**Kick-off: benchtop food paste 3D printer with two alternating syringes**

Cookery schools, food labs and small patisseries ask us for a printer that lays two edible pastes in one piece. They buy from our catalogue, unpack it themselves and expect to use it the same day. We plan 120 a year.

What it must do:
- Take two disposable 100 ml Luer lock syringes (ISO 80369-7): barrel 32 mm outside, 30 mm bore, 158.5 mm from shoulder to top; thumb disc 38 mm.
- Press pastes that need 3.5 bar through a 1.6 mm nozzle. Customers have no compressed air.
- Print 230 x 175 x 150 mm in one paste, and at least 180 mm wide where both are used. The idle nozzle stays 4 mm clear of the print.
- Move at 80 mm/s between lines.
- Carry 1 kg on a heated plate whose heater runs at up to 100 °C.
- Run without a PC beside it, and let a teacher watch from another room.

Where it stands:
- Under a shelf 800 mm above the bench, and within 550 mm of depth over all its movements.
- One person carries it: 16 kg at most.
- It runs from our stock 24 V, 280 W external supply. Nothing may drop when the power fails.
- Refilling and washing need no tools. Whatever touches paste must suit Regulation (EC) 1935/2004.

Money: €1,500 for parts and assembly, and €10,000 for all tooling.

We assemble in house and have a small machine shop. Around us are the usual suppliers: foundries, moulders, sheet metal and welding shops, turners, printing bureaus, extruders, spring makers, rubber and plastics converters, board assemblers and catalogue houses for motion parts.

**Design reasoning**

**What the paste asks for**

The syringe sets the largest force. 3.5 bar on a 30 mm bore is 0.35 x 707 mm² = 247 N; with piston drag I allow 280 N, to be tested. 100 ml is 141.5 mm of stroke, and I give 147.5 for an overfilled syringe. The other loads are small: the bed, at an estimated 1.6 kg, with 1 kg on it weighs 26 N.

Without compressed air, each plunger gets a screw. The syringes could stand beside the frame and feed through hoses, which would make a light head, but half a metre of 6 mm hose holds 14 ml of a 100 ml filling and is hard to wash. So they ride on the head.

A pushing rod in line above the plunger loses to the shelf. An overfilled syringe puts the pusher at 651 mm, and a rod retracted by its stroke reaches 799 mm before it has a drive. I put the screw 42.5 mm behind the syringe, with the motor at the bottom. The highest point is then a hand knob, at 709 mm with its tower lifted.

**Two towers on one carriage**

Each syringe has a tower 44 mm wide, at 52 mm pitch. Two independent carriages would park the idle nozzle well away, but need a second X motor and belt. Instead each tower rides on a short vertical rail, and one servo tilts a rocker that lifts either by 5 mm. Even without its balance spring, a tower of about 14 N, on a lever that grows from 11.5 to 17 mm as the rocker tilts, asks 0.24 N m of a 1.9 N m servo.

The price is reach. The head travels 260 mm, but the nozzles share only 208 mm.

A 0.48 N m motor on a 2 mm lead, at one third efficiency, stalls at about 500 N; I rate it at 400. The force runs in a closed loop: syringe seat, two bushes, side plates, bearing block, axial bearing, collar, screw, nut, pusher and plunger. The 42.5 mm offset would twist a single rail block, so the pusher has two, 30 mm apart: 500 x 42.5 / 30 = 710 N each at stall, against 2,550 N static.

Side plates are 3 mm 6061 aluminium, laser-cut. The fork that draws the plunger back is 7075, because the clamp knob can load it with an estimated 370 N.

For refilling, the user loosens the clamp knob and pulls the sleeve forward off its bushes, against three magnets. Paste touches only the polypropylene syringe with its silicone piston, a 316 nozzle and a 316 print plate.

**A bed that hangs from one column**

Moving the head in Y would put its 3.4 kg, with carriage and paste, on a second gantry. The bed is lighter, and the depth allows it: with its lifting tab it sweeps 465 mm.

Lifting the bed between both columns would be stiffer, but needs a second rail and screw. I hang it from the right column, for cost. Bed and payload then load the Z rail with about 4 N m sideways and 4 N m forwards, so it is a 15 mm rail with one long block. A second block above it would strike the right tower's motor at the end of X. The carriage angle has both seats milled square to each other, and three threaded bushes level the plate.

The Z screw also has a 2 mm lead. It lifts about 41 N with arm, bed and payload; at 0.5 A the motor gives 150 N, which limits a crash. Its lead angle is about 5 degrees, so it holds without power at any friction above 0.1. An axial bearing in a block on the column keeps the weight off the motor.

At 80 mm/s such a screw would turn at 2,400 rpm, so X and Y have belts: 20 teeth give 40 mm a turn, or 120 rpm. Both run on 12 mm rails with two blocks. The head needs 7 N for 2 m/s²; the 0.42 N m motors give a rated 40 N, which takes 0.25 N m at the pulley.

The bed reaches far forward. About the front feet, a frame of about 8 kg resists with 4.2 N m, while bed and payload pull with 26 N x 126 mm = 3.3 N m, before the arm's weight or a hand on the plate. A steel foot therefore runs forward under the right half, with its pad 174 mm ahead of the portal's middle. Alone, it would let the printer tip over the line from this pad to the left front foot, at an estimated 50 N on the plate's left front corner, so the left half has such a foot too, 76 mm from the middle to clear the fan. The printer's 143 N then act about 140 mm behind the two pads, and the plate reaches 129 mm ahead of them: that corner takes an estimated 143 x 140 / 129 = 155 N. The second foot's 0.3 kg is in the mass below.

**Frame and covers at 120 a year**

A steel portal of the same sections would break the 16 kg limit: the top beam alone is 0.5 kg in aluminium and would be 1.4 kg in steel. Columns, beams, top cover and Y beam are 6063 extrusions. Their five dies are still to be quoted; the column's profile brings its slots, screw ports and cable ducts with it. The four corner brackets are milled from 6061.

Caps, knobs, clamps and housings come to seventeen different shapes. Moulds for them would use up the tooling money several times over, so they are sintered in PA12, with 2 to 2.5 mm walls on the larger covers and brass inserts for their M3 threads. For carrying, the top caps have finger recesses backed by aluminium angles on the columns, so the nylon doesn't take the weight alone.

**Heat, wiring and supply**

The heater plate is 4 mm aluminium over a 140 W mat. Plate and sheet take about 0.8 kJ/K, so 80 K takes 7.5 minutes before losses. 316 is not magnetic; five 430 pads under the sheet meet samarium-cobalt magnets, which stand the heat.

The heater draws 5.8 A of the supply's 11.7 A. The motion board lies in the base, with a fan blowing along its drivers. A flat cable rolls in a tray under the X belt to the head, and another hangs in a loop of 18 mm radius beside the right column, for the arm. A 5 inch touchscreen with its own computer and a camera on the left column replace the PC.

With the main switch at the side as the only hardware stop, a finger could stay trapped under a pusher. A latching button therefore stands in a turret at the front of the right base cap. It cuts the motors' supply, so that the hand knob can free the finger. It doesn't prevent the crush: a pusher presses with up to 500 N, and the guard that this needs isn't in the model yet. Beside the heater's 140 W the printer draws about 55 W, or 2.3 A, and the button's contact carries 3 A. Once the button is released, the motors stay off until the user starts them on the screen.

**Building and servicing it**

Base, Z motor and columns come first, then the Z rail and screw. The top beam goes on with its carriage and the bench-built towers, then arm, Y beam and bed. Cables are laid before caps and covers. The motion board comes out downwards on the base cover; a tower comes off with four screws from behind the carriage plate, once the cable tray, the head board and the belt clamp are off.

**Check against the brief**

- Syringes: met, 147.5 mm of stroke for 141.5.
- 3.5 bar: met by calculation, 400 N for 280; flow of real pastes to be tested.
- Print size: met, 260 x 200 x 170 mm with the right nozzle for 230 x 175 x 150, 208 mm wide with both for 180.
- Idle nozzle: met, 5 mm for 4.
- Speed: 100 mm/s by calculation; print quality at speed to be tested.
- 1 kg on the plate: met for strength, as at the front edge it, the bed and the beam's own weight bend the Y beam with about 5.4 N m / 262 mm³ = 21 MPa, of 170 for 6063-T6; sag of the cantilever to be tested.
- Heater at 100 °C: to be tested, with the warm-up time.
- No PC, remote view: met in hardware; the view over the network is to be tested.
- Height and depth: met, 709 of 800 and 465 of 550 mm.
- Mass: not shown yet; the estimated 14.6 kg is within a tenth of the 16, so the first printer must be weighed.
- Supply: met, about 195 of 280 W while the bed warms up.
- Power failure: to be tested; the greased Z screw must hold the bed, and the unpowered servo the lifted tower.
- Refilling without tools, paste contact: met in layout and materials; the bought parts' food declarations are still to be collected.
- Cost and tooling: not costed, so €1,500 and €10,000 stay open until quotes are in. Sintered covers, a single Z drive and open-loop steppers serve them.
- Use on the day of unpacking: to be tried by a new user, from carton to first print.

Weak spots still open: the pushers lack their guard. A lost step goes unnoticed until the next homing, so how often to home during a print must be worked out. At the ends of X the towers pass the columns' lips by 1 mm; if the summed tolerances exceed that, the stop posts must move inwards. A blocked nozzle sees about 7 bar until the driver senses the stall, which needs testing with each syringe brand. The manual lists a brand only once it has held 10.5 bar, one and a half times that, in a test with water.

design.py (build123d, millimetres) builds the pieces and their assembly, and ends with product, the parts list, where each made piece names the folder of its shop programs. Its other words: bodies: what moves as one, the first standing still; joins: how the copies of a body hold; joints: a tree, each at 0 in the pose drawn; stops: copies that meet at the end of a range; couples: gears, screws, belts and cables; followers: pushed along until they touch; springs: their two ends; cables: drawn only; order: each copy with the way it comes from, and how far; show: about six seconds of the product at work; carries: the load of its use; yearly: how many are made in a year; spec: the ratings, loads, sizes and flows of such a product; drives: what moves each axis; tools: tool points with their payload. Part 1 of 5:

FILE: design.py
"""Food paste 3D printer with two alternating 100 ml syringes.

The head runs in X on the top beam of a portal; the bed runs in Y on a cantilever that lifts in Z in the right column.
Each syringe has a tower with its own plunger drive, and a rocker lifts the idle tower clear of the print.
"""
import functools
import math
from collections import namedtuple

from build123d import *


UP, DOWN, LEFT, RIGHT, FRONT, BACK = (0, 0, 1), (0, 0, -1), (-1, 0, 0), (1, 0, 0), (0, -1, 0), (0, 1, 0)
SIDES = (-1, 1)
CUT = Mode.SUBTRACT

# ---------------------------------------------------------------- standard parts
PITCH = {2.5: 0.45, 3: 0.5, 4: 0.7, 5: 0.8, 6: 1, 8: 1.25}
CLEARANCE = {2.5: 2.9, 3: 3.4, 4: 4.5, 5: 5.5}
CAP_HEAD = {2.5: 4.5, 3: 5.5, 4: 7, 5: 8.5}  # ISO 4762
BUTTON_HEAD = {3: (5.7, 1.65), 4: (7.6, 2.2), 5: (9.5, 2.75)}  # ISO 7380
SUNK_HEAD = {3: 6.72, 4: 8.96, 5: 11.2}  # ISO 10642
HEX_KEY = {2.5: 2, 3: 2.5, 4: 3, 5: 4}
HEXAGON = {3: 5.5, 5: 8, 6: 10, 8: 13}  # across the flats of nuts and bolts
INSERT_D, INSERT_L = 4, 4  # M3 heat-set insert
DOWEL_D, DOWEL_L, PRESS = 4, 14, 0.02
MOTOR_W, MOTOR_L, MOTOR_CORNER, MOTOR_PILOT, MOTOR_PATTERN, SHAFT_D, SHAFT_L, SHAFT_FLAT = 42.3, 38, 4.5, 22, 31, 5, 18, 2  # NEMA 17
PLUNGER_MOTOR_L, MOTOR_SOCKET = 42, 6
Guide = namedtuple("Guide", "width height pitch hole bore sunk block_w block_l top under across along screw thread")
MGN9H = Guide(9, 6.5, 20, 3.5, 6, 3.5, 20, 39.9, 10, 2, 15, 16, 3, 3)
MGN9C = MGN9H._replace(block_l=28.9, along=10)
MGN12C = Guide(12, 8, 25, 3.5, 6, 4.5, 27, 34.7, 13, 3, 20, 15, 3, 3.5)
HGH15CA = Guide(15, 15, 60, 4.5, 7.5, 5.3, 34, 61.4, 28, 4.3, 26, 26, 4, 5)
GUIDE_PLAY = 0.015
SCREW_D, SCREW_LEAD, SCREW_FLAT = 8, 2, 3.3  # Tr8x2
NUT_FLANGE, NUT_FLANGE_T, NUT_BODY, NUT_BODY_L, NUT_CIRCLE = 22, 3.5, 10.2, 10, 16
COUPLING_D, COUPLING_L, COUPLING_Z, COUPLING_SCREW_Z = 19, 25, 2.5, (4, 20)
SCREW_START = 19  # from the motor's face
BEARING_D, BEARING_W, BEARING_FLANGE, BEARING_FLANGE_T, BEARING_RING = 16, 5, 18, 1.1, 10.6  # F688
AXIAL_W, AXIAL_WASHER, AXIAL_SUNK = 5, 1.5, 3  # axial bearing F8-16M, 5 kN static
BEARING_BLOCK_T, BEARING_SEAT, AXIAL_SEAT_D, BEARING_WEB_D = 10, 4.2, 16.2, 9  # each lead screw runs in one of each, back to back
COLLAR_D, COLLAR_L, BEARING_LEAD_IN, BEARING_PRESS, TURNED_EDGE = 14, 7, 0.3, 0.01, 0.5
TEETH, BELT_PITCH, PULLEY_D, PULLEY_HUB, BELT_W, BELT_T = 20, 2, 12.22, 6, 6, 0.8  # GT2; the belt is drawn as its backing
IDLER_W, IDLER_CORE_L, IDLER_ROOM, AXLE_D, AXLE_L = 8.5, 10, 10.5, 5, 18
SWITCH_L, SWITCH_W, SWITCH_H, SWITCH_SUNK = 23, 8, 7.4, 2.4  # flat inductive switch, one M3 screw in its middle
SWITCH_EYE, FLAG_GAP = 7.5, 0.6  # from its screw to the spot that senses steel at 2 and aluminium at 1; the gap to its flag
POST_D, POST_L, POST_SUNK, POST_OFFSET = 8, 7, 4, 9  # end stops beside the rails
MAGNET_D, MAGNET_SEAT = 10, 10.1

# ---------------------------------------------------------------- cable ways: each lets its cable's plug through, and a slit bush lines it afterwards
LEAD_D, DUCT_D, CABLE_WAY, LINER_L, LINER_WALL = 12, 15, (25, 12, 3), 5, 0.75  # for plugs of 10 x 6, 12.5 x 6 and 22 x 9
HEAD_LOOP, ARM_LOOP, HEATER_CABLE_D, SQUEEZE = (12.7, 2.4), (10, 3), 8, 0.2  # width and thickness of two layers of flat cable, 2 x 10 and 2 x 6 cores
STRAP, STRAP_PITCH, PILOT_D, PILOT_L = (21, 8, 3), 16, 1.7, 8  # clamps a flat cable with two tapping screws

# ---------------------------------------------------------------- portal
DEPTH, PORTAL_H = 133, 473
HALF = DEPTH / 2
COLUMN_X, COLUMN_Z, COLUMN_L = 194, 51, 377  # its inner face, its foot, its length
TOP_Z = COLUMN_Z + COLUMN_L
LIP, FLANGE_Y, CORNER, CROWN, COLUMN_WALL, COLUMN_FILLET = 15, 54.5, 17, 22, 2.2, 6  # measured outward from the inner face
CROWN_R = (HALF**2 + (CROWN - CORNER) ** 2) / (2 * (CROWN - CORNER))
SLOT_Y, SLOT_W, SLOT_LIP, SLOT_ROOM, SLOT_DEEP = 18.5, 6, 2, 11, 7.2
PORT_D, PORT_BOSS, PORT_THREAD = 4.2, 4.6, 12  # M5 screw ports
PORT_X, PORT_INNER_Y, PORT_OUTER_Y, LIP_PORT = 9, 32, 52, (-8, 59.5)
DUCT_NOTCHES = {-1: (3, -14, 14), 1: (7, -8, 47)}  # in the base brackets, under the columns' middle chambers: x, y from, to
CAMERA_Z, CAMERA_H, CAMERA_T, CAMERA_Y = 250, 20, 12, (-30, 37)
STRIP_TOP, SLOT_NUT_L = 356.4, 12
CAP_WALL, CAP_EDGE, TOP_CAP_R, BASE_CAP_R, CAP_WEB = 2.5, 1.5, 32, 31, 10
GRIP, GRIP_FLOOR = (-60, -5, 19, 28, 7.5), 3  # finger recess in the top caps: y from, to, z from, to, depth
CAP_ANGLE, CAP_ANGLE_L, GRIP_SCREW_PITCH = (20, 30, 4), 33, 16

BASE_Z, BASE_H, BASE_L, BASE_WALL = 4, 34, 336, 3
BASE_PORTS = [(side * LIP_PORT[1], z) for side in SIDES for z in (8.5, 23)]
LEDGE_Y, LEDGE_TOP, COVER_T, COVER_SCREW_Y = 46, 6, 1.5, 50.5
SEAM = BASE_L / 2 - COLUMN_X  # where the base beam ends, from the column's inner face
SILL = BASE_Z + BASE_H - COLUMN_Z  # the base's top, from the column's foot
BRACKET_Y, BRACKET_OUT, BRACKET_T, LEG_T, LEG_Y, LEG_L = 63.8, 14, 18, 8, 49.5, 44
HUMP, HUMP_ROOF = 24.5, 3  # round the Z motor
PANEL_X, PANEL_Z, PANEL_Y, ROCKER_Y, INLET_Y = 16.3, -25.5, (-33, 26), -21.5, 14
INLET_PROUD, INLET_BODY, INLET_TABS = 7, 4, 7  # the power socket: before the panel, behind it, and to its tabs
STOP_AT, STOP_TURRET = (-5, -27), (30, 34)  # the stop button's turret on the right base cap: x and z, width and length
STOP_D, STOP_THREAD, STOP_DEEP, STOP_NUT = 16, 9, 30, (20, 3)
FAN, FAN_PATTERN, FAN_AT, ARM_WAY_X = (40, 10), 32, (-122, -22), 138
FOOT_X, FOOT_W, FOOT_L, FOOT_H, FOOT_DRAFT, FOOT_PLATE_T, PAD_T = (107.5, -76), 53, 120.5, 27, 2, 3, 1  # the left foot clears the fan
FEET = [(a * 144, b * 53) for a in SIDES for b in SIDES]
FERRITE, FERRITE_AT, FERRITE_TURN = (26, 27, 27), (265, INLET_Y, 19.5), (-25, 20)

BEAM_Y, BEAM_D, BEAM_H, BEAM_FRONT, BEAM_FLOOR, BEAM_REAR, BEAM_L, BEAM_BEVEL = 10, 53.4, 29, 6, 4, 3, 417, 15
LID_L, LID_T, LID_LIP, LID_SKIRT, LID_SCREW_Z = 2 * (COLUMN_X - LIP) - 0.4, 2.5, 2, 12, 20
LID_TOP = PORTAL_H - TOP_Z
GUSSET_H, GUSSET_Y, GUSSET_EAR, GUSSET_SCREW_Z, GUSSET_NECK, GUSSET_LUG = 21, (11, 48, 50, 58), 10, -14.5, 17, (29, 47)
TRAY_T, TRAY_L, TRAY_Z, TRAY_TOP, TRAY_TAB, TRAY_TAB_TOP, TRAY_FLOOR, TRAY_R = 1.5, 354, 368, 407, 30, 419, 27, 2
TRAY_CORNER, TRAY_SCREW_Z, TRAY_SCREW_X = 22, 413.5, (152, 160.5)
TRUNK_DROP, LINK_AT, LINK = (45, 54.5), (8, 42), (26, 20, 9)  # the head's cable leaves the beam here, and is plugged to its flat loop there
TRUNK_WAY_Y, LOOP_Y, LOOP_STRAP_X = 53.3, 38.5, -13  # the loop runs 6.6 in front of that cable

SCREEN_AT, SCREEN_LEAN = (-66, -1.5, 465.5), 24
SCREEN_W, SCREEN_H, SCREEN_R, BEZEL_T, SCREEN_RIM, SCREEN_D, SCREEN_BOX, SCREEN_WALL = 128, 96, 8, 5, 10, 28, (122, 87), 2
DISPLAY, DISPLAY_Z, WINDOW, BEZEL_LIP = (121, 76, 4), 53, (109, 66), 1  # 5 inch panel
COMPUTER, COMPUTER_AT = (75, 40, 1.6), (-21.2, 22, 50)

# ---------------------------------------------------------------- X axis
X_TRAVEL, HEAD_X = 260, 119  # all that the columns leave: the right nozzle covers 260 of the plate, the left one 212
X_RAIL_Z, X_RAIL_FROM, X_RAIL_L, X_RAIL_HOLES = 9, -160, 335, 13
X_BLOCKS = (-12, 23)
X_BELT_Y, X_BELT_Z, X_MOTOR_X, X_IDLER_X, TAKE_UP = 38, 416, 156, -160, 2
IDLER_SLAB, MOTOR_SLAB = (47, 7), (60, 8)  # reach from the column and thickness of the two top brackets
X_SWITCH, X_POST_OFFSET = (-126, 3), 10.5
CARRIAGE_W, CARRIAGE_T, CARRIAGE_TOP, CARRIAGE_BOTTOM = 92, 5.5, 17, -78
X_CLAMP_W, X_CLAMP_Z, X_CLAMP_EAR, FLAG_L = 26, (-28, -17.5), (7, 5.5), 8

# ---------------------------------------------------------------- Z axis and arm
Z_RANGE = (-5, 168)  # the plate meets the working nozzle 2.5 before the top, and lifts its tower; the touch switch needs 0.6 of that
Z_SCREW, Z_SCREW_L = (-17, 10), 245  # from the right column's inner face
Z_BEARING_X, Z_BEARING_Y, Z_BEARING_SCREW_Z, SHIM_T = -10, (-10.5, 1.5, 15.5), (18, 32), 1  # from the screw
SLOT_TAB_T, SLOT_TAB_W = 5, 14  # what is screwed to the rear slot behind the nut block
Z_RAIL_L, Z_RAIL_HOLES = 360, 6
ANGLE_LEG, ANGLE_T, ANGLE_Z, ANGLE_Y = 60, 8, 58, (-41.5, 24)
ANGLE_STOCK_T, ANGLE_SKIM = 10, 1  # the stock angle's wall, and what is faced off its back
Z_BLOCK_Z = COLUMN_Z - Z_RANGE[0] + HGH15CA.block_l / 2
NUT_BLOCK, NUT_BLOCK_Y, NUT_BLOCK_Z = (22.5, 15), (-1, 24), 109
Z_STOP, Z_STOP_Y, Z_SWITCH_Y = (10, 15), (11, 36), 29.5
ARM_AT = (40.5, -12, 102)  # the face of the Y motor
ARM_X, ARM_W, ARM_H, ARM_WINDOW, ARM_WINDOW_TO, ARM_R = (-27.5, 111.5), 59, 36, 43, 100, 6.5
ARM_COVER_T, ARM_COVER_TOP, ARM_COVER_STEP = 2, 18.3, (-38, -43, -4, 4)  # z at the left, z at the right, x of the step
ARM_LUG_X, ARM_LUG_W, ARM_LUG_T = 8, 8, 6  # the cover's lug under the arm

# ---------------------------------------------------------------- Y axis and bed
Y_RANGE, BED_Y = (-2, 198), -218  # the carriage's middle, from the Y motor
Y_BEAM_X, Y_BEAM_Y, Y_FLOOR, Y_WALL, Y_WALL_H = (-31, 23), (-275.5, 35.5), 6, 3, 17
Y_RAIL_X, Y_RAIL_L, Y_RAIL_HOLES, Y_BLOCK = -25, 295, 12, 29.5
Y_IDLER_Y, Y_BELT_Z = -281.5, 12
Y_SWITCH, Y_LEAD_NOTCH, Y_FLAG_L = (14, -72.5), (-8, 6, 9), 10
NOSE_Y, NOSE_Z, NOSE_FLAT, NOSE_WALL, NOSE_GAP, NOSE_TONGUE = (-293.5, -272), (-2, 19.5), 6, 2, 1, -258
NOSE_PAD = (-14, 21, -283, -4.5)  # under the idler and the tongue: x from, to, y from, z
CARRIER_T, BED_GAP, HEATER_T, PLATE_T, MAT_T = 5, 2, 4, 0.5, 1
BED_W, BED_D, BED_R, BED_MIDDLE = 272, 248, 3, (12.5, 53)
PLATE_TAB, PLATE_MAGNET_T, PAD_D, PAD_THICK = (70, 15), 3, 9.6, 0.8
PLATE_MAGNETS = [(0, 0), *[(i * 118, j * 106) for i in SIDES for j in SIDES]]  # from the bed's middle
BUSH_SPOTS, SPACER_SPOT = [(-60, -75), (60, -75), (-60, 80)], (85, 80)  # the fixed one passes over the drive cover
CARRIER = [(-60, -35), (-20, -47), (45, -47), (85, -35), (112, 146), (-60, 146), (-60, 92), (-50, 76), (-50, 44), (-60, 0)]
BUSH_D, BUSH_HEAD, BUSH_HEAD_T, BUSH_L, BUSH_CHAMFER, BUSH_RELIEF, JAM_NUT_T = 8, 11, 2.5, 14.5, 0.8, (6.2, 2), 4  # M8
CLIP, CLIP_WALL, CLIP_FLOOR, CLIP_H, CLIP_SCREW = 14, 1.8, 2.5, 8, 6.5
HEATER_LEAD, HEATER_BLOCK = (-78, 7), (20, 10)  # from the bed's middle; the block where its lead is potted
ARM_LINK_X, ARM_LINK = 82, (24, 20, 19)
P_CLIP_Y, P_CLIP_REACH, P_CLIP_W, P_CLIP_T = 105, 11, 9.5, 1.2  # holds the heater's cable to the carrier
ARM_LOOP_Y, ARM_LOOP_R, SADDLE_R, ANCHOR_Z, SADDLE_Z, LOOP_BRACKET_Z = 43, 18, 9.4, 168, 178, 89  # the arm's cable hangs in a U between two straps

# ---------------------------------------------------------------- syringe towers: the origin is on the lead screw, at the motor's face
TOWER_PITCH, TOWER_W, SIDE_T, TOWER_Z, LIFT, LIFT_SPARE = 52, 44, 3, 354, 5, 0.5
INSIDE = TOWER_W / 2 - SIDE_T
SYRINGE_Y, SIDE_TOP, SIDE_BOTTOM, SIDE_REAR, SIDE_STRIP, SIDE_FRONT, SIDE_NOTCH = -42.5, 311, -34, 16.5, -13.5, -57.5, -21.7
SHOULDER = ((SIDE_STRIP, 158), (-33, 130), (SIDE_FRONT, 103))
MOTOR_PLATE_T, BACK_Y, BACK_TOP = 6, (5.5, 11.5), 85
COUPLING_NOTCH, COLLAR_NOTCH, NOTCH_R = (10.5, 28.5), (11.5, 75.5), 3.2  # half width and z
BEARING_BLOCK_Y, EMPTY_PAD = (-15, 21), (10, -12, -5.5)  # the pad ends the stroke: x from, y from, to
LIFT_RAIL_Z, LIFT_RAIL_L, LIFT_BLOCK_Z, PIN_X = 24.5, 55, 58, 14.5
HOLDER_Y, HOLDER_Z, HOLDER_EAR_X, FLANGE_ROOM = (-32, -12), (114, 142), 11, 24.3  # the flange has room at any turn
LEAF_T, LEAF_R, LEAF_W, LEAF_SCREW_X, LEAF_ROOT, LEAF_RUN, LEAF_TIP = 0.6, 2.5, 37, 6, 22.5, 19, 13
LEAF_DIP, LEAF_RISE, LEAF_FREE = 3, 20, 6  # degrees; it presses the flange down with about 35 N
CATCH_BAR, CATCH_Z, CATCH_MAGNET_T, CATCH_PITCH, KEEPER, KEEPER_SUNK = (15, 40), 55, 5, 11, (10, 36, 1.5), 1
PUSH_RAIL_Z, PUSH_RAIL_L, PUSH_RAIL_FIRST, PUSH_RAIL_SCREWS = 95, 215, 5, range(100, 301, 40)
PLUNGER_SCREW_L, PLUNGER_SWITCHES = 307, ((3, 127), (0, 290.5))  # one sees the syringe run empty, the other homes the pusher at the top
LEAD_CLIP_Z, LEAD_CLIP_AXIS = (170, 245), 2.2  # hold the upper switch's lead to the left side plate
PUSHER_X, PUSHER_HALF, PUSHER_H, PUSHER_T, PUSHER_PLATE, PUSHER_NOSE, PUSHER_LEAD_IN = -11, 11.5, 25, 6, 17, -58, 1
PUSHER_BLOCKS, FLANK_T, PUSHER_STEP = (-8.5, -38.5), 3.5, (-10, 2.5)  # two blocks share the syringe's moment: 710 N each at stall, of 2550 static
FORK_T, FORK_W, FORK_SLOT, FORK_REACH, FORK_GAP, FORK_SCREWS = 3, 37, 28, 4, 1, (5, -17)
SLEEVE_D, SLEEVE_BORE, SLEEVE_L, SEAT_L, SEAT_BORE, PIVOT_Z, PIVOT_BEHIND, SLEEVE_SCREW_ANGLE = 37, 32.3, 141, 14, 10.1, 8, 5, 32
PIVOT_D, PIVOT_L, PIVOT_FLANGE, REBATE_X, REBATE_R = 7, 10, 12, 6.8, 2.2
BARREL_D, BARREL_BORE, BARREL_L, BARREL_FLOOR, BARREL_FLANGE = 32, 30, 158.5, 1.5, (37.6, 40, 3.5)  # 100 ml Luer lock syringe
PLUNGER_L, PLUNGER_DISC, PLUNGER_DISC_T, PLUNGER_RIBS, PISTON_L, STROKE = 167.5, 38, 3.5, 27, 14, 147.5  # 100 ml, and 4 % for an overfilled syringe
LUER_D, LUER_L, NOZZLE_TIP, NOZZLE_BORE = 10, 10, -36, 1.6
BARREL_Z = SIDE_BOTTOM + SEAT_L
EMPTY = BARREL_Z + BARREL_FLOOR + PLUNGER_L + FORK_GAP  # the pusher's height when the syringe is empty
PLUNGERS = (287.5, 232)
PRIMING_KNOB, CLAMP_KNOB, FINS = (38, 38, 16), (27, 32, 12), 12  # across, high, neck
KNOB_Z, KNOB_BORE, KNOB_SCREW_Z, KNOB_FACING = (301, 311), 26, 4.5, (-90, -50)
BOLT_D, BOLT_L, BOLT_SEAT = 6, 20, 12  # the knob seats on the pusher 1 after its bolt clamps, so that it can't overbend the fork

# ---------------------------------------------------------------- nozzle change: from the carriage's back, at the height of the X rail
SERVO_Z, SERVO_CASE, SERVO_OFFSET, SERVO_HOLES, SERVO_TAB, SPLINE_D = -63, (40, 20, 36), -10, (48, 10), 2.5, 5.7  # standard servo; its 25-tooth spline is drawn at its mean diameter
ROCKER_L, ROCKER_R, ROCKER_T, ROCKER_GAP, ROCKER_PLAY = 36, 6, 4, 0.5, 0.3
HEAD_BOARD, HEAD_BOARD_Z, HEAD_BOARD_SCREW_X, SPACER_L, BOARD_T = (90, 23), -40.5, 40.5, 4, 1.6
TOUCH_SWITCH_Z, TOUCH_GAP = -13, 1.6
REST_L, REST_BAR, REST_TOP, REST_SCREW_X, REST_NOTCH = 31, 8, -18, 3.7, (16.5, 4)
SPRING_D, SPRING_WIRE, SPRING_COILS, SPRING_FREE = 6, 0.6, 16, 40  # bears 9 N of a tower's 14, so that 5 N on the nozzle lift it
MOTION_BOARD, MOTION_BOARD_X, MOTION_BOARD_EDGE, STANDOFF_L = (190, 88), 15, 5, 6
MOTION_PLUGS = {"supply": (88, -20), "arm": (85, 14), "Z home": (74, 36), "X motor": (39, 36), "Z motor": (13, 36), "head": (-41, 36), "X home": (-74, 36),
                "screen": (-88, -20), "fan": (-70, -38), "stop": (70, -38)}  # from the board's middle
DRIVERS, DRIVER_Y = {"X": MOTION_PLUGS["X motor"][0], "Y": 65, "Z": MOTION_PLUGS["Z motor"][0], "LEFT": -54, "RIGHT": -28}, 14
HEAD_PLUGS = {"loop": (0, 5.5), "left motor": (29, 6.5), "right motor": (-29, 6.5), "left touch": (33, -7), "left home": (22, -7), "left empty": (11, -7), "servo": (0, -7),
              "right empty": (-11, -7), "right home": (-22, -7), "right touch": (-33, -7)}

# ---------------------------------------------------------------- places worked out from the sizes
HEAD_AT = Vector(HEAD_X, BEAM_Y - MGN12C.top, TOP_Z + X_RAIL_Z)
TOWER_Y = -CARRIAGE_T - MGN9H.top - BACK_Y[1]  # the lead screws, from the carriage's back
TOWER_DROP = TOWER_Z - HEAD_AT.Z
PIN_REACH = TOWER_PITCH / 2 - PIN_X
PIN_RISE = ROCKER_R + DOWEL_D / 2 + ROCKER_PLAY
LIFT_PIN_Z = SERVO_Z + PIN_RISE - TOWER_DROP
REST_Z = REST_TOP - TOWER_DROP
STOP_PIN_Z = REST_Z - REST_BAR - LIFT - LIFT_SPARE - DOWEL_D / 2
SPRING_L = BACK_TOP - REST_Z
LOOP_Z = HEAD_BOARD_Z + HEAD_PLUGS["loop"][1]
FEED_X = COLUMN_X - ARM_LOOP[1] / 2 - 0.1  # the arm's cable: up the column, down from the saddle, up to the arm
FIXED_LEG_X, MOVING_LEG_X = FEED_X - 2 * SADDLE_R, FEED_X - 2 * SADDLE_R - 2 * ARM_LOOP_R
ROCKER_TILT = math.degrees(math.acos((ROCKER_R + DOWEL_D / 2) / math.hypot(PIN_REACH, PIN_RISE + LIFT)) - math.atan2(PIN_REACH, PIN_RISE + LIFT))
ANGLE_X = COLUMN_X - HGH15CA.top
BED_AT = Vector(ARM_AT) + (Y_RAIL_X, BED_Y, Y_FLOOR + MGN12C.top)
Y_RAIL_FROM = BED_Y + sum(Y_RANGE) / 2 - Y_RAIL_L / 2
SCREEN_PLANE = Plane.XY.moved(Pos(SCREEN_AT) * Rot(-SCREEN_LEAN, 0, 0))
DEGREES_A_MM = 360 / (TEETH * BELT_PITCH)


# ---------------------------------------------------------------- features
Bore = namedtuple("Bore", "at along d depth blind tap thread sink counter reamed", defaults=(False, 0, 0, 0, (0, 0), False))


def plain(d, spots, along, depth, blind=False, reamed=False):
    return [Bore(tuple(at), along, d, depth, blind, reamed=reamed) for at in spots]


def clear(m, spots, along, depth, sunk=False, counter=0):
    """Clearance holes for metric screws: plain, countersunk or counterbored."""
    return [Bore(tuple(at), along, CLEARANCE[m], depth, sink=SUNK_HEAD[m] if sunk else 0, counter=(CAP_HEAD[m] + 0.5, counter) if counter else (0, 0)) for at in spots]


def tapped(m, spots, along, thread, blind=False):
    """Tapped holes; a blind one is drilled three pitches deeper than its thread."""
    return [Bore(tuple(at), along, round(m - PITCH[m], 2), thread + blind * 3 * PITCH[m], blind, m, thread) for at in spots]


def pockets(spots, along):
    """Holes for heat-set inserts."""
    return plain(INSERT_D, spots, along, INSERT_L + 1, blind=True)


def facing(at, along):
    """The place of a screw or hole at a point, pointing along a direction."""
    return Plane(Vector(at), z_dir=-Vector(along)).location


def seats(holes):
    """The places of the screws that go into these holes."""
    return [facing(Vector(h.at) + Vector(h.along) * h.counter[1], h.along) for h in holes]


def drill(holes):
    """Cuts holes from the part that is being built."""
    hang = (Align.CENTER, Align.CENTER, Align.MAX)
    for kind in dict.fromkeys(h[2:] for h in holes):
        alike = [h for h in holes if h[2:] == kind]
        h, past = alike[0], 0 if alike[0].blind else 0.01
        with Locations(*[facing(k.at, k.along) for k in alike]):
            disc(h.d, past, -h.depth - past, mode=CUT)
            if h.tap:
                disc(h.tap, past, -h.thread - past, mode=CUT)
            if h.sink:
                Cone(h.d / 2, h.sink / 2, (h.sink - h.d) / 2, align=hang, mode=CUT)
            if h.counter[1]:
                Cylinder(h.counter[0] / 2, h.counter[1], align=hang, mode=CUT)


def block(x0, x1, y0, y1, z0, z1, mode=Mode.ADD):
    with Locations(((x0 + x1) / 2, (y0 + y1) / 2, (z0 + z1) / 2)):
        Box(abs(x1 - x0), abs(y1 - y0), abs(z1 - z0), mode=mode)


def disc(d, z0, z1, at=(0, 0), mode=Mode.ADD):
    with Locations((*at, (z0 + z1) / 2)):
        Cylinder(d / 2, abs(z1 - z0), mode=mode)


def patch(x0, x1, y0, y1, r=0, mode=Mode.ADD):
    """A rectangle in the sketch that is being drawn, with round corners if r is given."""
    with Locations(((x0 + x1) / 2, (y0 + y1) / 2)):
        if r:
            RectangleRounded(abs(x1 - x0), abs(y1 - y0), r, mode=mode)
        else:
            Rectangle(abs(x1 - x0), abs(y1 - y0), mode=mode)


def outline(points, mode=Mode.ADD):
    """A polygon in the sketch that is being drawn; a third number rounds that corner."""
    face = Face(Wire.make_polygon([p[:2] for p in points]))
    for x, y, r in (p for p in points if len(p) > 2):
        face = face.fillet_2d(r, [face.vertices().sort_by_distance((x, y))[0]])
    add(face if face.normal_at().Z > 0 else -face, mode=mode)


def mirrored(points):
    """A whole outline from the half that lies at positive x."""
    return [*points, *[(-p[0], *p[1:]) for p in reversed(points)]]


def square(a, b, middle=(0, 0)):
    return [(middle[0] + i * a / 2, middle[1] + j * b / 2) for i in SIDES for j in SIDES]


def row(guide, start, length, count):
    """The holes of a rail, evenly about its middle."""
    return [start + length / 2 + (k - (count - 1) / 2) * guide.pitch for k in range(count)]


def cable_way(at, z0, z1):
    with BuildSketch(Plane.XY.offset(z0)) as way:
        with Locations(at):
            RectangleRounded(*CABLE_WAY)
    extrude(way.sketch, z1 - z0, mode=CUT)


def bearing_seats(radial, axial):
    """The flanged bearing's seat in the face at z = radial, and the axial bearing's in the opposite one."""
    inward, r = math.copysign(1, axial - radial), (BEARING_D - BEARING_PRESS) / 2
    disc(2 * r, radial, radial + inward * BEARING_SEAT, mode=CUT)
    disc(AXIAL_SEAT_D, axial, axial - inward * AXIAL_SUNK, mode=CUT)
    disc(BEARING_WEB_D, radial, axial, mode=CUT)
    with Locations(facing((0, 0, radial), (0, 0, inward))):
        Cone(r, r + BEARING_LEAD_IN, BEARING_LEAD_IN, align=(Align.CENTER, Align.CENTER, Align.MAX), mode=CUT)


def strap_seat(place, loop):
    """A groove along x, a little shallower than its flat cable, and the pilot holes for the strap that squeezes it."""
    (wide, thick), half = loop, STRAP[1]
    with Locations(place):
        block(-half, half, -wide / 2 - 0.15, wide / 2 + 0.15, SQUEEZE - thick, 0, CUT)
        drill(plain(PILOT_D, [(*h.at[:2], 0) for h in STRAP_SCREWS], DOWN, PILOT_L, blind=True))


def on(at, x_dir, z_dir):
    return Plane(Vector(at), x_dir=x_dir, z_dir=z_dir).location


STRAP_SCREWS = plain(2.4, [(0, side * STRAP_PITCH / 2, STRAP[2]) for side in SIDES], DOWN, STRAP[2])
NUT_SPOTS = [(0, side * NUT_CIRCLE / 2) for side in SIDES] + [(side * NUT_CIRCLE / 2, 0) for side in SIDES]  # the plungers' nuts have the first two
MOTOR_SPOTS = square(MOTOR_PATTERN, MOTOR_PATTERN)


# ================================================================ portal
COLUMN_PORTS = [(x, side * y) for side in SIDES for x, y in ((PORT_X, PORT_INNER_Y), (PORT_X, PORT_OUTER_Y), LIP_PORT)]
FOOT_PORTS = [p for p in COLUMN_PORTS if abs(p[1]) > PORT_INNER_Y]
HEAD_PORTS = [p for p in COLUMN_PORTS if p[0] == PORT_X]
COLUMN_LEAD_HOLE = plain(LEAD_D, [(0, 0, CAMERA_Z)], RIGHT, COLUMN_WALL)
COLUMN_HOLES = (tapped(5, [(*p, 0) for p in FOOT_PORTS], UP, PORT_THREAD, blind=True) + tapped(5, [(*p, COLUMN_L) for p in HEAD_PORTS], DOWN, PORT_THREAD, blind=True)
                + COLUMN_LEAD_HOLE)


def column_section():
    """A hollow C with a crowned back, two T-slots in its inner face and six screw ports."""
    wall = COLUMN_WALL
    with BuildSketch() as room:
        patch(wall, CROWN, -HALF + wall, HALF - wall)
        with Locations((CROWN - CROWN_R, 0)):
            Circle(CROWN_R - wall, mode=Mode.INTERSECT)
        for side in SIDES:
            patch(LIP_PORT[0] + PORT_BOSS, wall, side * (FLANGE_Y + wall), side * (HALF - wall))
            patch(0, CROWN, side * (PORT_OUTER_Y - wall / 2), side * (PORT_OUTER_Y + wall / 2), mode=CUT)
            patch(0, PORT_X, side * (PORT_OUTER_Y - wall / 2), side * (FLANGE_Y + wall), mode=CUT)
            patch(0, PORT_X, side * (PORT_INNER_Y - wall), side * (PORT_INNER_Y + wall), mode=CUT)
            patch(-wall, SLOT_DEEP + wall, side * (SLOT_Y - SLOT_ROOM / 2 - wall), side * (PORT_INNER_Y - wall), r=1, mode=CUT)
        with Locations(*HEAD_PORTS):
            Circle(PORT_BOSS, mode=CUT)
    with BuildSketch() as section:
        outline([(-LIP, -HALF, CAP_EDGE), (CROWN + 1, -HALF), (CROWN + 1, HALF), (-LIP, HALF, CAP_EDGE), (-LIP, FLANGE_Y, CAP_EDGE), (0, FLANGE_Y, COLUMN_FILLET),
                 (0, -FLANGE_Y, COLUMN_FILLET), (-LIP, -FLANGE_Y, CAP_EDGE)])
        with Locations((CROWN - CROWN_R, 0)):
            Circle(CROWN_R, mode=Mode.INTERSECT)
        fillet([v for v in section.vertices() if v.X > CORNER - 1 and abs(v.Y) > HALF - 1], CAP_EDGE)
        add(room.sketch, mode=CUT)
        for y in (-SLOT_Y, SLOT_Y):
            patch(0, SLOT_LIP, y - SLOT_W / 2, y + SLOT_W / 2, mode=CUT)
            patch(SLOT_LIP, SLOT_DEEP, y - SLOT_ROOM / 2, y + SLOT_ROOM / 2, r=0.5, mode=CUT)
        with Locations(*COLUMN_PORTS):
            Circle(PORT_D / 2, mode=CUT)
    return section.sketch


def make_column():
    with BuildPart() as column:
        extrude(column_section(), COLUMN_L)
        drill(COLUMN_HOLES)
    return column.part


def strip_section():
    """Flush with the column's face; two barbed legs snap behind the slot's lips and stand on its floor."""
    half, wall, barb, tip = SLOT_W / 2 + PRESS, 1, 0.4, SLOT_DEEP
    with BuildSketch() as section:
        for side in SIDES:
            outline([(x, side * y) for x, y in ((0, 0), (0, half), (SLOT_LIP, half), (SLOT_LIP, half + barb), (tip, half - 0.2), (tip, half - wall), (wall, half - wall), (wall, 0))])
    return section.sketch


def make_lower_slot_strip():
    with BuildPart() as strip:
        extrude(strip_section(), CAMERA_Z - SLOT_NUT_L / 2)
    return strip.part


def make_upper_slot_strip():
    with BuildPart() as strip:
        extrude(strip_section(), STRIP_TOP - CAMERA_Z - SLOT_NUT_L / 2)
    return strip.part


CAMERA_SCREWS = clear(5, [(CAMERA_T, side * SLOT_Y, 0) for side in SIDES], LEFT, CAMERA_T, counter=CAMERA_T - 6)
CAMERA_BOARD = (6, 18, 14)


def make_camera_holder():
    """The cross piece in the left column; the camera looks along the bed at the height of the nozzles."""
    (front, rear), h = CAMERA_Y, CAMERA_H / 2
    with BuildPart() as holder:
        with BuildSketch(Plane.YZ):
            outline([(front, -h, 2), (rear - 7, -h), (rear, 4 - h), (rear, h - 4), (rear - 7, h), (front, h, 2)])
        extrude(amount=CAMERA_T)
        chamfer(holder.faces().sort_by(Axis.X)[-1].edges(), 1)
        block(0, CAMERA_BOARD[0] + 3, -CAMERA_BOARD[1] / 2 - 0.2, CAMERA_BOARD[1] / 2 + 0.2, -CAMERA_BOARD[2] / 2 - 0.2, CAMERA_BOARD[2] / 2 + 0.2, CUT)
        drill(CAMERA_SCREWS + plain(6.4, [(CAMERA_T, 0, 0)], LEFT, CAMERA_T))
    return holder.part


COVER_SPOTS = [(x, side * COVER_SCREW_Y) for x in (-160, 0, 160) for side in SIDES]
FOOT_SPOTS = [p for x in FOOT_X for p in square(25, 2 * COVER_SCREW_Y, (x, 0))]
BASE_BEAM_HOLES = tapped(3, [(*p, COVER_T) for p in COVER_SPOTS + FOOT_SPOTS], UP, LEDGE_TOP - COVER_T) + [
    h for side in SIDES for h in tapped(5, [(side * BASE_L / 2, *p) for p in BASE_PORTS], (-side, 0, 0), PORT_THREAD, blind=True)]
BASE_NOTCH = (COLUMN_X + Z_SCREW[0] - HUMP - 0.5, Z_SCREW[1] - HUMP - 0.5, Z_SCREW[1] + HUMP + 0.5)


def base_section():
    """An upside-down U with ledges for the cover, drawn in y and z."""
    inner = HALF - BASE_WALL
    with BuildSketch() as section:
        outline(mirrored([(HALF, BASE_H, 2), (HALF, 0, 1), (inner, 0), (inner, COVER_T), (LEDGE_Y, COVER_T), (LEDGE_Y, LEDGE_TOP, 1), (inner, LEDGE_TOP), (inner, BASE_H - BASE_WALL, 1)]))
        for y, z in BASE_PORTS:
            patch(y - math.copysign(PORT_BOSS, y), math.copysign(HALF - 1, y), z - PORT_BOSS, z + PORT_BOSS, r=2)
        with Locations(*BASE_PORTS):
            Circle(PORT_D / 2, mode=CUT)
    return section.sketch


def make_base_beam():
    with BuildPart() as beam:
        extrude(Plane.YZ * base_section(), BASE_L / 2, both=True)
        with BuildSketch(Plane.XY.offset(BASE_H)):
            end, (x, front, rear) = BASE_L / 2, BASE_NOTCH
            outline([(end + 1, front - 8), (end, front - 8), (end, front, 5), (x, front, 4.5), (x, rear, 4.5), (end, rear, 5), (end, rear + 8), (end + 1, rear + 8)])
        extrude(amount=-BASE_WALL, mode=CUT)
        cable_way((ARM_WAY_X, ARM_LOOP_Y), BASE_H - BASE_WALL, BASE_H)
        drill(BASE_BEAM_HOLES)
    return beam.part


BOARD_SPOTS = [(i * (MOTION_BOARD[0] / 2 - MOTION_BOARD_EDGE), j * (MOTION_BOARD[1] / 2 - MOTION_BOARD_EDGE)) for i in (-1, 0, 1) for j in SIDES]
STANDOFF_HOLES = plain(4.2, [(MOTION_BOARD_X + x, y, 0) for x, y in BOARD_SPOTS], UP, COVER_T)
COVER_SCREWS = clear(3, [(*p, 0) for p in COVER_SPOTS], UP, COVER_T)
FAN_SCREWS = clear(3, [(*p, 0) for p in square(FAN_PATTERN, FAN_PATTERN, FAN_AT)], UP, COVER_T)
VENTS = [(x, side * 21) for x in range(136, 161, 6) for side in SIDES]


def make_base_cover():
    """Carries the motion board and the fan. Air comes in through the fan at the left, passes the drivers and leaves at the right."""
    with BuildPart() as cover:
        with BuildSketch():
            RectangleRounded(BASE_L - 0.6, DEPTH - 2 * BASE_WALL - 0.6, 2)
            with Locations(*VENTS):
                SlotOverall(36, 3.5, rotation=90, mode=CUT)
            for x in range(-15, 16, 5):
                with Locations((FAN_AT[0] + x, FAN_AT[1])):
                    SlotOverall(round(2 * math.sqrt((FAN[0] / 2 - 2) ** 2 - x**2)), 3.5, rotation=90, mode=CUT)
        extrude(amount=COVER_T)
        drill(COVER_SCREWS + clear(3, [(*p, 0) for p in FOOT_SPOTS], UP, COVER_T) + STANDOFF_HOLES + FAN_SCREWS)
    return cover.part


FOOT_COVER_SPOTS = [(side * 15, -HALF - y) for side in SIDES for y in (12, FOOT_L - 25)]
FOOT_PLATE_SCREWS = clear(3, [(*p, 0) for p in square(25, 2 * COVER_SCREW_Y)], UP, FOOT_PLATE_T, sunk=True)
FOOT_COVER_SCREWS = clear(3, [(*p, 0) for p in FOOT_COVER_SPOTS], UP, FOOT_PLATE_T, sunk=True)
FOOT_INSERTS = pockets([(*p, FOOT_PLATE_T) for p in FOOT_COVER_SPOTS], UP)


def make_foot_plate():
    half = FOOT_W / 2 - CAP_WALL - 0.6
    with BuildPart() as plate:
        with BuildSketch():
            patch(-half, half, -HALF - FOOT_L + CAP_WALL + 0.6, HALF - 6, r=3)
        extrude(amount=FOOT_PLATE_T)
        drill(FOOT_PLATE_SCREWS + FOOT_COVER_SCREWS)
    return plate.part


def foot_body(inset):
    with BuildPart() as body:
        for z, lean in ((0, 0), (FOOT_H - PAD_T - inset, FOOT_DRAFT)):
            half, tip, heel = FOOT_W / 2 - inset - lean, -HALF - FOOT_L + inset + lean, -HALF - 0.2 - inset
            with BuildSketch(Plane.XY.offset(z)):
                outline(mirrored([(half, heel), (half, tip, 5 - inset)]))
        loft(ruled=True)
        if not inset:
            fillet(body.faces().sort_by(Axis.Z)[-1].edges().sort_by(Axis.Y)[:-1], 2.5)
    return body.part


def make_foot_cover():
    outside, room = foot_body(0), foot_body(CAP_WALL)
    with BuildPart() as cover:
        add(outside)
        add(room, mode=CUT)
        block(CAP_WALL - FOOT_W / 2, FOOT_W / 2 - CAP_WALL, -HALF - 2 * CAP_WALL, -HALF, 0, FOOT_PLATE_T + 0.2, CUT)
        for spot in FOOT_COVER_SPOTS:
            disc(9, FOOT_PLATE_T, FOOT_H - PAD_T - 1, spot)
        drill(FOOT_INSERTS)
    return cover.part


def base_bracket_holes(side):
    """Screws up into the column, screws into the base beam, and threads for the cap."""
    return (clear(5, [(side * x, y, -BRACKET_T) for x, y in FOOT_PORTS], UP, BRACKET_T),
            clear(5, [(side * (SEAM + LEG_T), y, z + BASE_Z - COLUMN_Z) for y, z in BASE_PORTS], (-side, 0, 0), LEG_T),
            tapped(3, [(side * (SEAM + LEG_T / 2), s * (LEG_Y + 3.5), -LEG_L) for s in SIDES], UP, 7, blind=True))


Z_MOTOR_SCREWS = clear(3, [(Z_SCREW[0] + x, Z_SCREW[1] + y, 0) for x, y in MOTOR_SPOTS], DOWN, HUMP_ROOF, sunk=True)
LEFT_BASE_HOLES = sum(base_bracket_holes(-1), [])
RIGHT_BASE_HOLES = sum(base_bracket_holes(1), []) + Z_MOTOR_SCREWS


def base_bracket(side):
    """Joins a column to the base beam. Its rim follows the column's inner face, and cables pass its open notch; the right one also houses the Z motor."""
    flip = lambda points: [(side * p[0], *p[1:]) for p in points]
    x, y = Z_SCREW
    hump = lambda left: [(left, y + HUMP, 4.5), (x - HUMP, y + HUMP, 4), (x - HUMP, y - HUMP, 4), (left, y - HUMP, 4.5)] * (side > 0)
    floor, front, rear = DUCT_NOTCHES[side]
    back = [(BRACKET_OUT, -BRACKET_Y, 1), (BRACKET_OUT, front, 1), (floor, front, 4.5), (floor, rear, 4.5), (BRACKET_OUT, rear, 1), (BRACKET_OUT, BRACKET_Y, 1)]
    with BuildPart() as bracket:
        with BuildSketch(Plane.XY.offset(-BRACKET_T)):
            outline(flip([(SEAM, -BRACKET_Y), *back, (SEAM, BRACKET_Y), *hump(SEAM)]))
        extrude(amount=BRACKET_T + SILL)
        with BuildSketch(Plane.XY.offset(SILL)):
            outline(flip([(-LIP, -BRACKET_Y), *back, (-LIP, BRACKET_Y), (-LIP, FLANGE_Y, CAP_EDGE), (0, FLANGE_Y, COLUMN_FILLET),
                          *hump(0), (0, -FLANGE_Y, COLUMN_FILLET), (-LIP, -FLANGE_Y, CAP_EDGE)]))
        extrude(amount=-SILL)
        for s in SIDES:
            block(side * SEAM, side * (SEAM + LEG_T), s * LEG_Y, s * BRACKET_Y, -LEG_L, -BRACKET_T)
        if side > 0:
            with BuildSketch(Plane.XY.offset(-BRACKET_T)):
                with Locations(Z_SCREW):
                    RectangleRounded(MOTOR_W + 0.7, MOTOR_W + 0.7, 5.5)
            extrude(amount=BRACKET_T - HUMP_ROOF, mode=CUT)
            disc(MOTOR_PILOT + 0.2, -HUMP_ROOF, 0, Z_SCREW, CUT)
        drill(RIGHT_BASE_HOLES if side > 0 else LEFT_BASE_HOLES)
    return bracket.part


def make_left_base_bracket():
    return base_bracket(-1)


def make_right_base_bracket():
    return base_bracket(1)


def cap_body(height, radius, inner, wall=0.0):
    """A right-hand corner from z = 0 to height (up or down): a quarter round, swept along the column's crown. With wall, the room inside it."""
    end = height - math.copysign(wall, height)
    with BuildPart() as body:
        with BuildSketch(Plane.XZ):
            outline([(inner - 20, 0), (CROWN - wall, 0), (CROWN - wall, end, radius - wall), (inner - 20, end)])
        revolve(axis=Axis((CROWN - CROWN_R, 0, 0), UP))
        block(inner, CROWN + 1, wall - HALF, HALF - wall, -100, 100, Mode.INTERSECT)
        if not wall:
            rims = body.faces().filter_by(Axis.Y).edges()
            fillet([e for e in rims if e.center().X > inner + 0.1 and abs(e.center().Z) > 0.1], CAP_EDGE)
    return body.part


BASE_CAP_H = BASE_Z - COLUMN_Z
STOP_PLACE = on((STOP_AT[0], -HALF - STOP_TURRET[1], STOP_AT[1]), RIGHT, FRONT)  # on the turret's front


def base_cap_screws(side):
    return clear(3, [(h.at[0], h.at[1], BASE_CAP_H) for h in base_bracket_holes(side)[2]], UP, -BASE_CAP_H - LEG_L, sunk=True)


def base_cap(side):
    outside, room = cap_body(BASE_CAP_H, BASE_CAP_R, SEAM + 0.2), cap_body(BASE_CAP_H, BASE_CAP_R, SEAM, CAP_WALL)
    with BuildPart() as cap:
        add(outside)
        add(room, mode=CUT)
        with BuildSketch(Plane.XZ):
            outline([(SEAM, SILL), (-LIP, SILL, 3), (-LIP, 1), (SEAM, 1)])
        extrude(amount=DEPTH, both=True, mode=CUT)
        for h in base_cap_screws(1):
            block(SEAM + 0.2, SEAM + LEG_T, h.at[1] - 5, h.at[1] + 5, BASE_CAP_H + 1, -LEG_L)
        drill(base_cap_screws(1))
        if side < 0:
            mirror(about=Plane.YZ, mode=Mode.REPLACE)
        else:
            block(PANEL_X - 2, CROWN, PANEL_Y[0] - 2, PANEL_Y[1] + 2, PANEL_Z - 9.8, PANEL_Z + 9.8)
            add(outside, mode=Mode.INTERSECT)
            block(PANEL_X, CROWN + 1, *PANEL_Y, PANEL_Z - 7.8, PANEL_Z + 7.8, CUT)
            block(0, CROWN, ROCKER_Y - 9.7, ROCKER_Y + 9.7, PANEL_Z - 6.55, PANEL_Z + 6.55, CUT)  # rocker switch, 19 x 12.7
            block(0, CROWN, INLET_Y - 9.2, INLET_Y + 9.2, PANEL_Z - 5.7, PANEL_Z + 5.7, CUT)  # power socket, 18 x 11
            block(SEAM, Z_SCREW[0] + MOTOR_W / 2 + 0.5, Z_SCREW[1] - 20, Z_SCREW[1] + 20, -HUMP_ROOF - MOTOR_L - 0.5, SILL, CUT)
            wide, long = STOP_TURRET
            with Locations(STOP_PLACE):
                disc(wide, -long - 1, 0)
                disc(wide - 2 * CAP_WALL, -long - 2 * CAP_WALL, -CAP_WALL, mode=CUT)
                disc(STOP_D + 0.3, -CAP_WALL, 0, mode=CUT)
    return cap.part


def make_left_base_cap():
    return base_cap(-1)


def make_right_base_cap():
    return base_cap(1)


CAP_SCREW_SPOTS = [(-8, LID_SCREW_Z), (2, LID_SKIRT)]
GRIP_BACK, GRIP_Z, CAP_ANGLE_Y = GRIP[4] + GRIP_FLOOR - LIP, sum(GRIP[2:4]) / 2, -(PORT_INNER_Y + PORT_OUTER_Y) / 2
CAP_BRACKET_SCREWS = clear(5, [(PORT_X, -y - CAP_ANGLE_Y, CAP_ANGLE[2]) for y in (PORT_INNER_Y, PORT_OUTER_Y)], DOWN, CAP_ANGLE[2])
CAP_BRACKET_HOLES = CAP_BRACKET_SCREWS + tapped(3, [(GRIP_BACK, side * GRIP_SCREW_PITCH / 2, GRIP_Z) for side in SIDES], RIGHT, CAP_ANGLE[2])


def make_cap_bracket():
    """Stands on the column's two front ports, behind the finger recess, and takes the printer's weight when it is carried."""
    (foot, high, thick), half = CAP_ANGLE, CAP_ANGLE_L / 2
    with BuildPart() as bracket:
        block(GRIP_BACK, GRIP_BACK + foot, -half, half, 0, thick)
        block(GRIP_BACK, GRIP_BACK + thick, -half, half, 0, high)
        drill(CAP_BRACKET_HOLES)
    return bracket.part


def top_cap_screws(side):
    return clear(3, [(side * x, HALF, z) for x, z in CAP_SCREW_SPOTS], FRONT, HALF - BEAM_Y - BEAM_D, sunk=True)


def grip_screws(side):
    return clear(3, [(side * (GRIP_BACK - GRIP_FLOOR), CAP_ANGLE_Y + s * GRIP_SCREW_PITCH / 2, GRIP_Z) for s in SIDES], (side, 0, 0), GRIP_FLOOR, sunk=True)


def top_cap(side):
    """Hides the beam's end. A tongue locates it in the column's front flange; two screws hold it to the beam, and two in its finger recess to the cap bracket."""
    outside, room = cap_body(LID_TOP, TOP_CAP_R, -LIP), cap_body(LID_TOP, TOP_CAP_R, CAP_WALL - LIP, CAP_WALL)
    y0, y1, z0, z1, deep = GRIP
    notch = CAP_ANGLE_L / 2 + 0.3
    with BuildPart() as cap:
        add(outside)
        add(room, mode=CUT)
        block(-LIP, COLUMN_WALL, CAP_WALL - HALF, BEAM_Y - 0.3, 0, CAP_WALL)
        block(GRIP_BACK - 0.3, COLUMN_WALL, CAP_ANGLE_Y - notch, CAP_ANGLE_Y + notch, 0, CAP_WALL, CUT)
        block(-LIP, GRIP_BACK, y0 - 2, y1 + 2, z0 - 2, z1 + 2 * GRIP_FLOOR)
        with BuildSketch(Plane.YZ.offset(-LIP)):
            patch(y0, y1, z0, z1, r=3)
        extrude(amount=deep, mode=CUT)
        block(-LIP, CAP_WALL - LIP, BEAM_Y - 0.3, HALF - CAP_WALL, 0, LID_TOP - LID_T, CUT)
        block(-LIP, 7, BEAM_Y + BEAM_D, HALF - 1, 0, BEAM_H - 4)
        block(0, 12, COLUMN_WALL + 0.2 - HALF, CAP_ANGLE_Y - notch, -8, 0)  # tongue
        block(0, 12, 1 - HALF, CAP_ANGLE_Y - notch, 0, CAP_WALL)
        drill(top_cap_screws(1) + grip_screws(1))
        if side < 0:
            web_y = BEAM_Y - LID_LIP - 0.2
            with BuildSketch():
                patch(-LIP - CAP_WEB, -LIP, web_y - CAP_WEB, web_y)
                with Locations((-LIP - CAP_WEB - 1, web_y - CAP_WEB - 1)):
                    Circle(CAP_WEB + 0.1, mode=CUT)
            extrude(amount=LID_TOP)
            mirror(about=Plane.YZ, mode=Mode.REPLACE)
    return cap.part


def make_left_top_cap():
    return top_cap(-1)


def make_right_top_cap():
    return top_cap(1)


# The top beam's origin is on its front face, at its underside.
X_RAIL_SPOTS = row(MGN12C, X_RAIL_FROM, X_RAIL_L, X_RAIL_HOLES)
X_POSTS = [(side * (X_TRAVEL / 2 + MGN12C.block_l / 2 + POST_D / 2) + x, 0, X_RAIL_Z + X_POST_OFFSET) for side, x in zip(SIDES, X_BLOCKS)]
BELT_LINE = X_BELT_Y - BEAM_Y
BEAM_COLUMN_SCREWS = clear(5, [(side * (COLUMN_X + x), y - BEAM_Y, BEAM_FLOOR) for side in SIDES for x, y in HEAD_PORTS if y > 0], DOWN, BEAM_FLOOR)
IDLER_BRACKET_SPOTS = [(-COLUMN_X + GUSSET_EAR / 2, BELT_LINE - 8), (-COLUMN_X + 40, BELT_LINE - 16)]
BEAM_BRACKET_SCREWS = clear(4, [(*p, BEAM_FLOOR) for p in IDLER_BRACKET_SPOTS], DOWN, BEAM_FLOOR)
LID_SPOTS = (-140, -10, 120)
X_SWITCH_LEAD = (X_SWITCH[0] + 36, 14)
X_LEAD_HOLE = plain(LEAD_D, [(*X_SWITCH_LEAD, BEAM_FLOOR)], DOWN, BEAM_FLOOR)
TRUNK_WAY = (TRUNK_DROP[0], TRUNK_WAY_Y - BEAM_Y)

TOP_BEAM_HOLES = (BEAM_COLUMN_SCREWS + BEAM_BRACKET_SCREWS + clear(3, [(X_MOTOR_X + x, BELT_LINE + y, BEAM_FLOOR) for x, y in MOTOR_SPOTS], DOWN, BEAM_FLOOR)
                  + X_LEAD_HOLE
                  + tapped(3, [(x, 0, X_RAIL_Z) for x in X_RAIL_SPOTS] + X_POSTS, BACK, BEAM_FRONT) + tapped(3, [(*X_SWITCH, 0)], UP, 4.5, blind=True)
                  + tapped(3, [(x, BEAM_D, LID_SCREW_Z) for x in LID_SPOTS] + [(side * (COLUMN_X + x), BEAM_D, z) for side in SIDES for x, z in CAP_SCREW_SPOTS], FRONT, BEAM_REAR))


def top_section():
    rear = BEAM_D - BEAM_REAR
    with BuildSketch() as section:
        outline([(0, 0, 0.5), (BEAM_D, 0, 0.5), (BEAM_D, BEAM_H, 0.5), (rear, BEAM_H, 0.5), (rear, BEAM_FLOOR, 0.5), (BEAM_FRONT, BEAM_FLOOR, 0.5), (BEAM_FRONT, BEAM_H, 0.5), (0, BEAM_H, 0.5)])
    return section.sketch


def make_top_beam():
    with BuildPart() as beam:
        extrude(Plane.YZ * top_section(), BEAM_L / 2, both=True)
        with BuildSketch(Plane.XZ):
            outline(mirrored([(BEAM_L / 2, 0), (BEAM_L / 2 - BEAM_H * math.tan(math.radians(BEAM_BEVEL)), BEAM_H)]))
        extrude(amount=-BEAM_D, mode=Mode.INTERSECT)
        with BuildSketch():
            with Locations((X_IDLER_X, BELT_LINE)):
                SlotCenterToCenter(2 * TAKE_UP, CLEARANCE[5])
            with Locations((X_MOTOR_X, BELT_LINE)):
                Circle(MOTOR_PILOT / 2 + 0.1)
        extrude(amount=BEAM_FLOOR, mode=CUT)
        cable_way(TRUNK_WAY, 0, BEAM_FLOOR)
        drill(TOP_BEAM_HOLES)
    return beam.part


LID_SCREWS = clear(3, [(x, HALF - BEAM_Y, LID_SCREW_Z) for x in LID_SPOTS], FRONT, HALF - BEAM_Y - BEAM_D, sunk=True)
SCREEN_FOOT_Y, SCREEN_FOOT_X, SCREEN_LEAD_X = 21, 48, 28
SCREEN_SCREWS = clear(3, [(SCREEN_AT[0] + side * SCREEN_FOOT_X, SCREEN_FOOT_Y - BEAM_Y, LID_TOP - LID_T) for side in SIDES], UP, LID_T)
LID_DUCT = plain(DUCT_D, [(SCREEN_AT[0] + SCREEN_LEAD_X, SCREEN_FOOT_Y - BEAM_Y, LID_TOP - LID_T)], UP, LID_T)
TOP_COVER_HOLES = LID_SCREWS + SCREEN_SCREWS + LID_DUCT


def lid_section():
    rear, under = HALF - BEAM_Y, LID_TOP - LID_T
    with BuildSketch() as section:
        outline([(-LID_LIP, BEAM_H, 0.5), (2.5, BEAM_H), (2.5, under, 1), (BEAM_D, under, 0.5), (BEAM_D, LID_SKIRT, 0.5), (rear, LID_SKIRT, 0.5), (rear, LID_TOP, CAP_EDGE), (-LID_LIP, LID_TOP, 2)])
    return section.sketch


def make_top_cover():
    with BuildPart() as cover:
        extrude(Plane.YZ * lid_section(), LID_L / 2, both=True)
        drill(TOP_COVER_HOLES)
    return cover.part


def gusset_holes(side):
    """The screw into the column's rear slot, and the threads for the cable tray."""
    return (clear(5, [(-side * GUSSET_EAR, SLOT_Y, GUSSET_SCREW_Z)], (side, 0, 0), GUSSET_EAR),
            tapped(3, [(side * (x - COLUMN_X), GUSSET_Y[3], TRAY_SCREW_Z - TOP_Z) for x in TRAY_SCREW_X], FRONT, GUSSET_Y[3] - GUSSET_Y[2]))


IDLER_REACH = COLUMN_X + X_IDLER_X
X_MOTOR_SCREWS = clear(3, [(X_MOTOR_X - COLUMN_X + x, X_BELT_Y + y, -MOTOR_SLAB[1]) for x, y in MOTOR_SPOTS], UP, MOTOR_SLAB[1], counter=4)
IDLER_BRACKET_HOLES = (sum(gusset_holes(-1), []) + tapped(4, [(x + COLUMN_X, y + BEAM_Y, 0) for x, y in IDLER_BRACKET_SPOTS[1:]], DOWN, IDLER_SLAB[1])
                       + tapped(4, [(x + COLUMN_X, y + BEAM_Y, 0) for x, y in IDLER_BRACKET_SPOTS[:1]], DOWN, 8, blind=True)
                       + tapped(3, [(IDLER_SLAB[0], X_BELT_Y, -IDLER_SLAB[1] / 2)], LEFT, IDLER_SLAB[0] - IDLER_REACH - TAKE_UP))
MOTOR_BRACKET_HOLES = sum(gusset_holes(1), []) + X_MOTOR_SCREWS + plain(20, [(X_MOTOR_X - COLUMN_X, X_BELT_Y, -MOTOR_SLAB[1])], UP, MOTOR_SLAB[1])


def gusset(side, reach, slab):
    """Ties the top beam's underside to the rear slot of a column, and carries one end of the X belt and of the cable tray."""
    front, neck, lug, rear = GUSSET_Y
    with BuildPart() as bracket:
        with BuildSketch():
            outline([(-side * x, *rest) for x, *rest in ((0, front), (reach, front, 3), (reach, rear), (GUSSET_NECK, rear, 1), (GUSSET_NECK, neck, 4.5), (0, neck))])
        extrude(amount=-slab)
        block(0, -side * GUSSET_EAR, front, neck, -GUSSET_H, -slab)
        block(-side * GUSSET_LUG[0], -side * GUSSET_LUG[1], lug, rear, -GUSSET_H, -slab)
        if side < 0:
            with BuildSketch():
                with Locations((IDLER_REACH, X_BELT_Y)):
                    SlotCenterToCenter(2 * TAKE_UP, CLEARANCE[5])
            extrude(amount=-slab, mode=CUT)
        drill(IDLER_BRACKET_HOLES if side < 0 else MOTOR_BRACKET_HOLES)
    return bracket.part


def make_idler_bracket():
    return gusset(-1, *IDLER_SLAB)


def make_motor_bracket():
    return gusset(1, *MOTOR_SLAB)


# The tray's origin is on the front of its wall, at the underside of its floor.
TRAY_SCREWS = clear(3, [(side * x, TRAY_T, TRAY_SCREW_Z - TRAY_Z) for side in SIDES for x in TRAY_SCREW_X], FRONT, TRAY_T)


def tray_wall():
    end, top, tab = TRAY_L / 2, TRAY_TOP - TRAY_Z, TRAY_TAB_TOP - TRAY_Z
    return mirrored([(end, TRAY_T + TRAY_R), (end, tab, 2), (end - TRAY_TAB, tab, 2), (end - TRAY_TAB, top, 1)])


def tray_corners():
    """The floor's front corners are cut back."""
    end = TRAY_L / 2
    return [[(side * end, TRAY_CORNER - TRAY_FLOOR), (side * end, -TRAY_FLOOR), (side * (end - TRAY_CORNER), -TRAY_FLOOR)] for side in SIDES]


def make_cable_tray():
    with BuildPart() as tray:
        with BuildSketch(Plane.YZ):
            outline([(-TRAY_FLOOR, 0), (TRAY_T, 0, TRAY_R + TRAY_T), (TRAY_T, 10), (0, 10), (0, TRAY_T, TRAY_R), (-TRAY_FLOOR, TRAY_T)])
        extrude(amount=TRAY_L / 2, both=True)
        with BuildSketch(Plane.XZ):
            outline(tray_wall())
        extrude(amount=-TRAY_T)
        with BuildSketch():
            for corner in tray_corners():
                outline(corner)
        extrude(amount=TRAY_T, dir=UP, mode=CUT)
        drill(TRAY_SCREWS)
    return tray.part


# ================================================================ screen: the origin is the middle of its lower front edge, z runs up its face
ON_SCREEN = SCREEN_PLANE.location.inverse()
DISPLAY_SPOTS = square(100, 56, (0, DISPLAY_Z))
DISPLAY_BACK = BEZEL_LIP + DISPLAY[2]
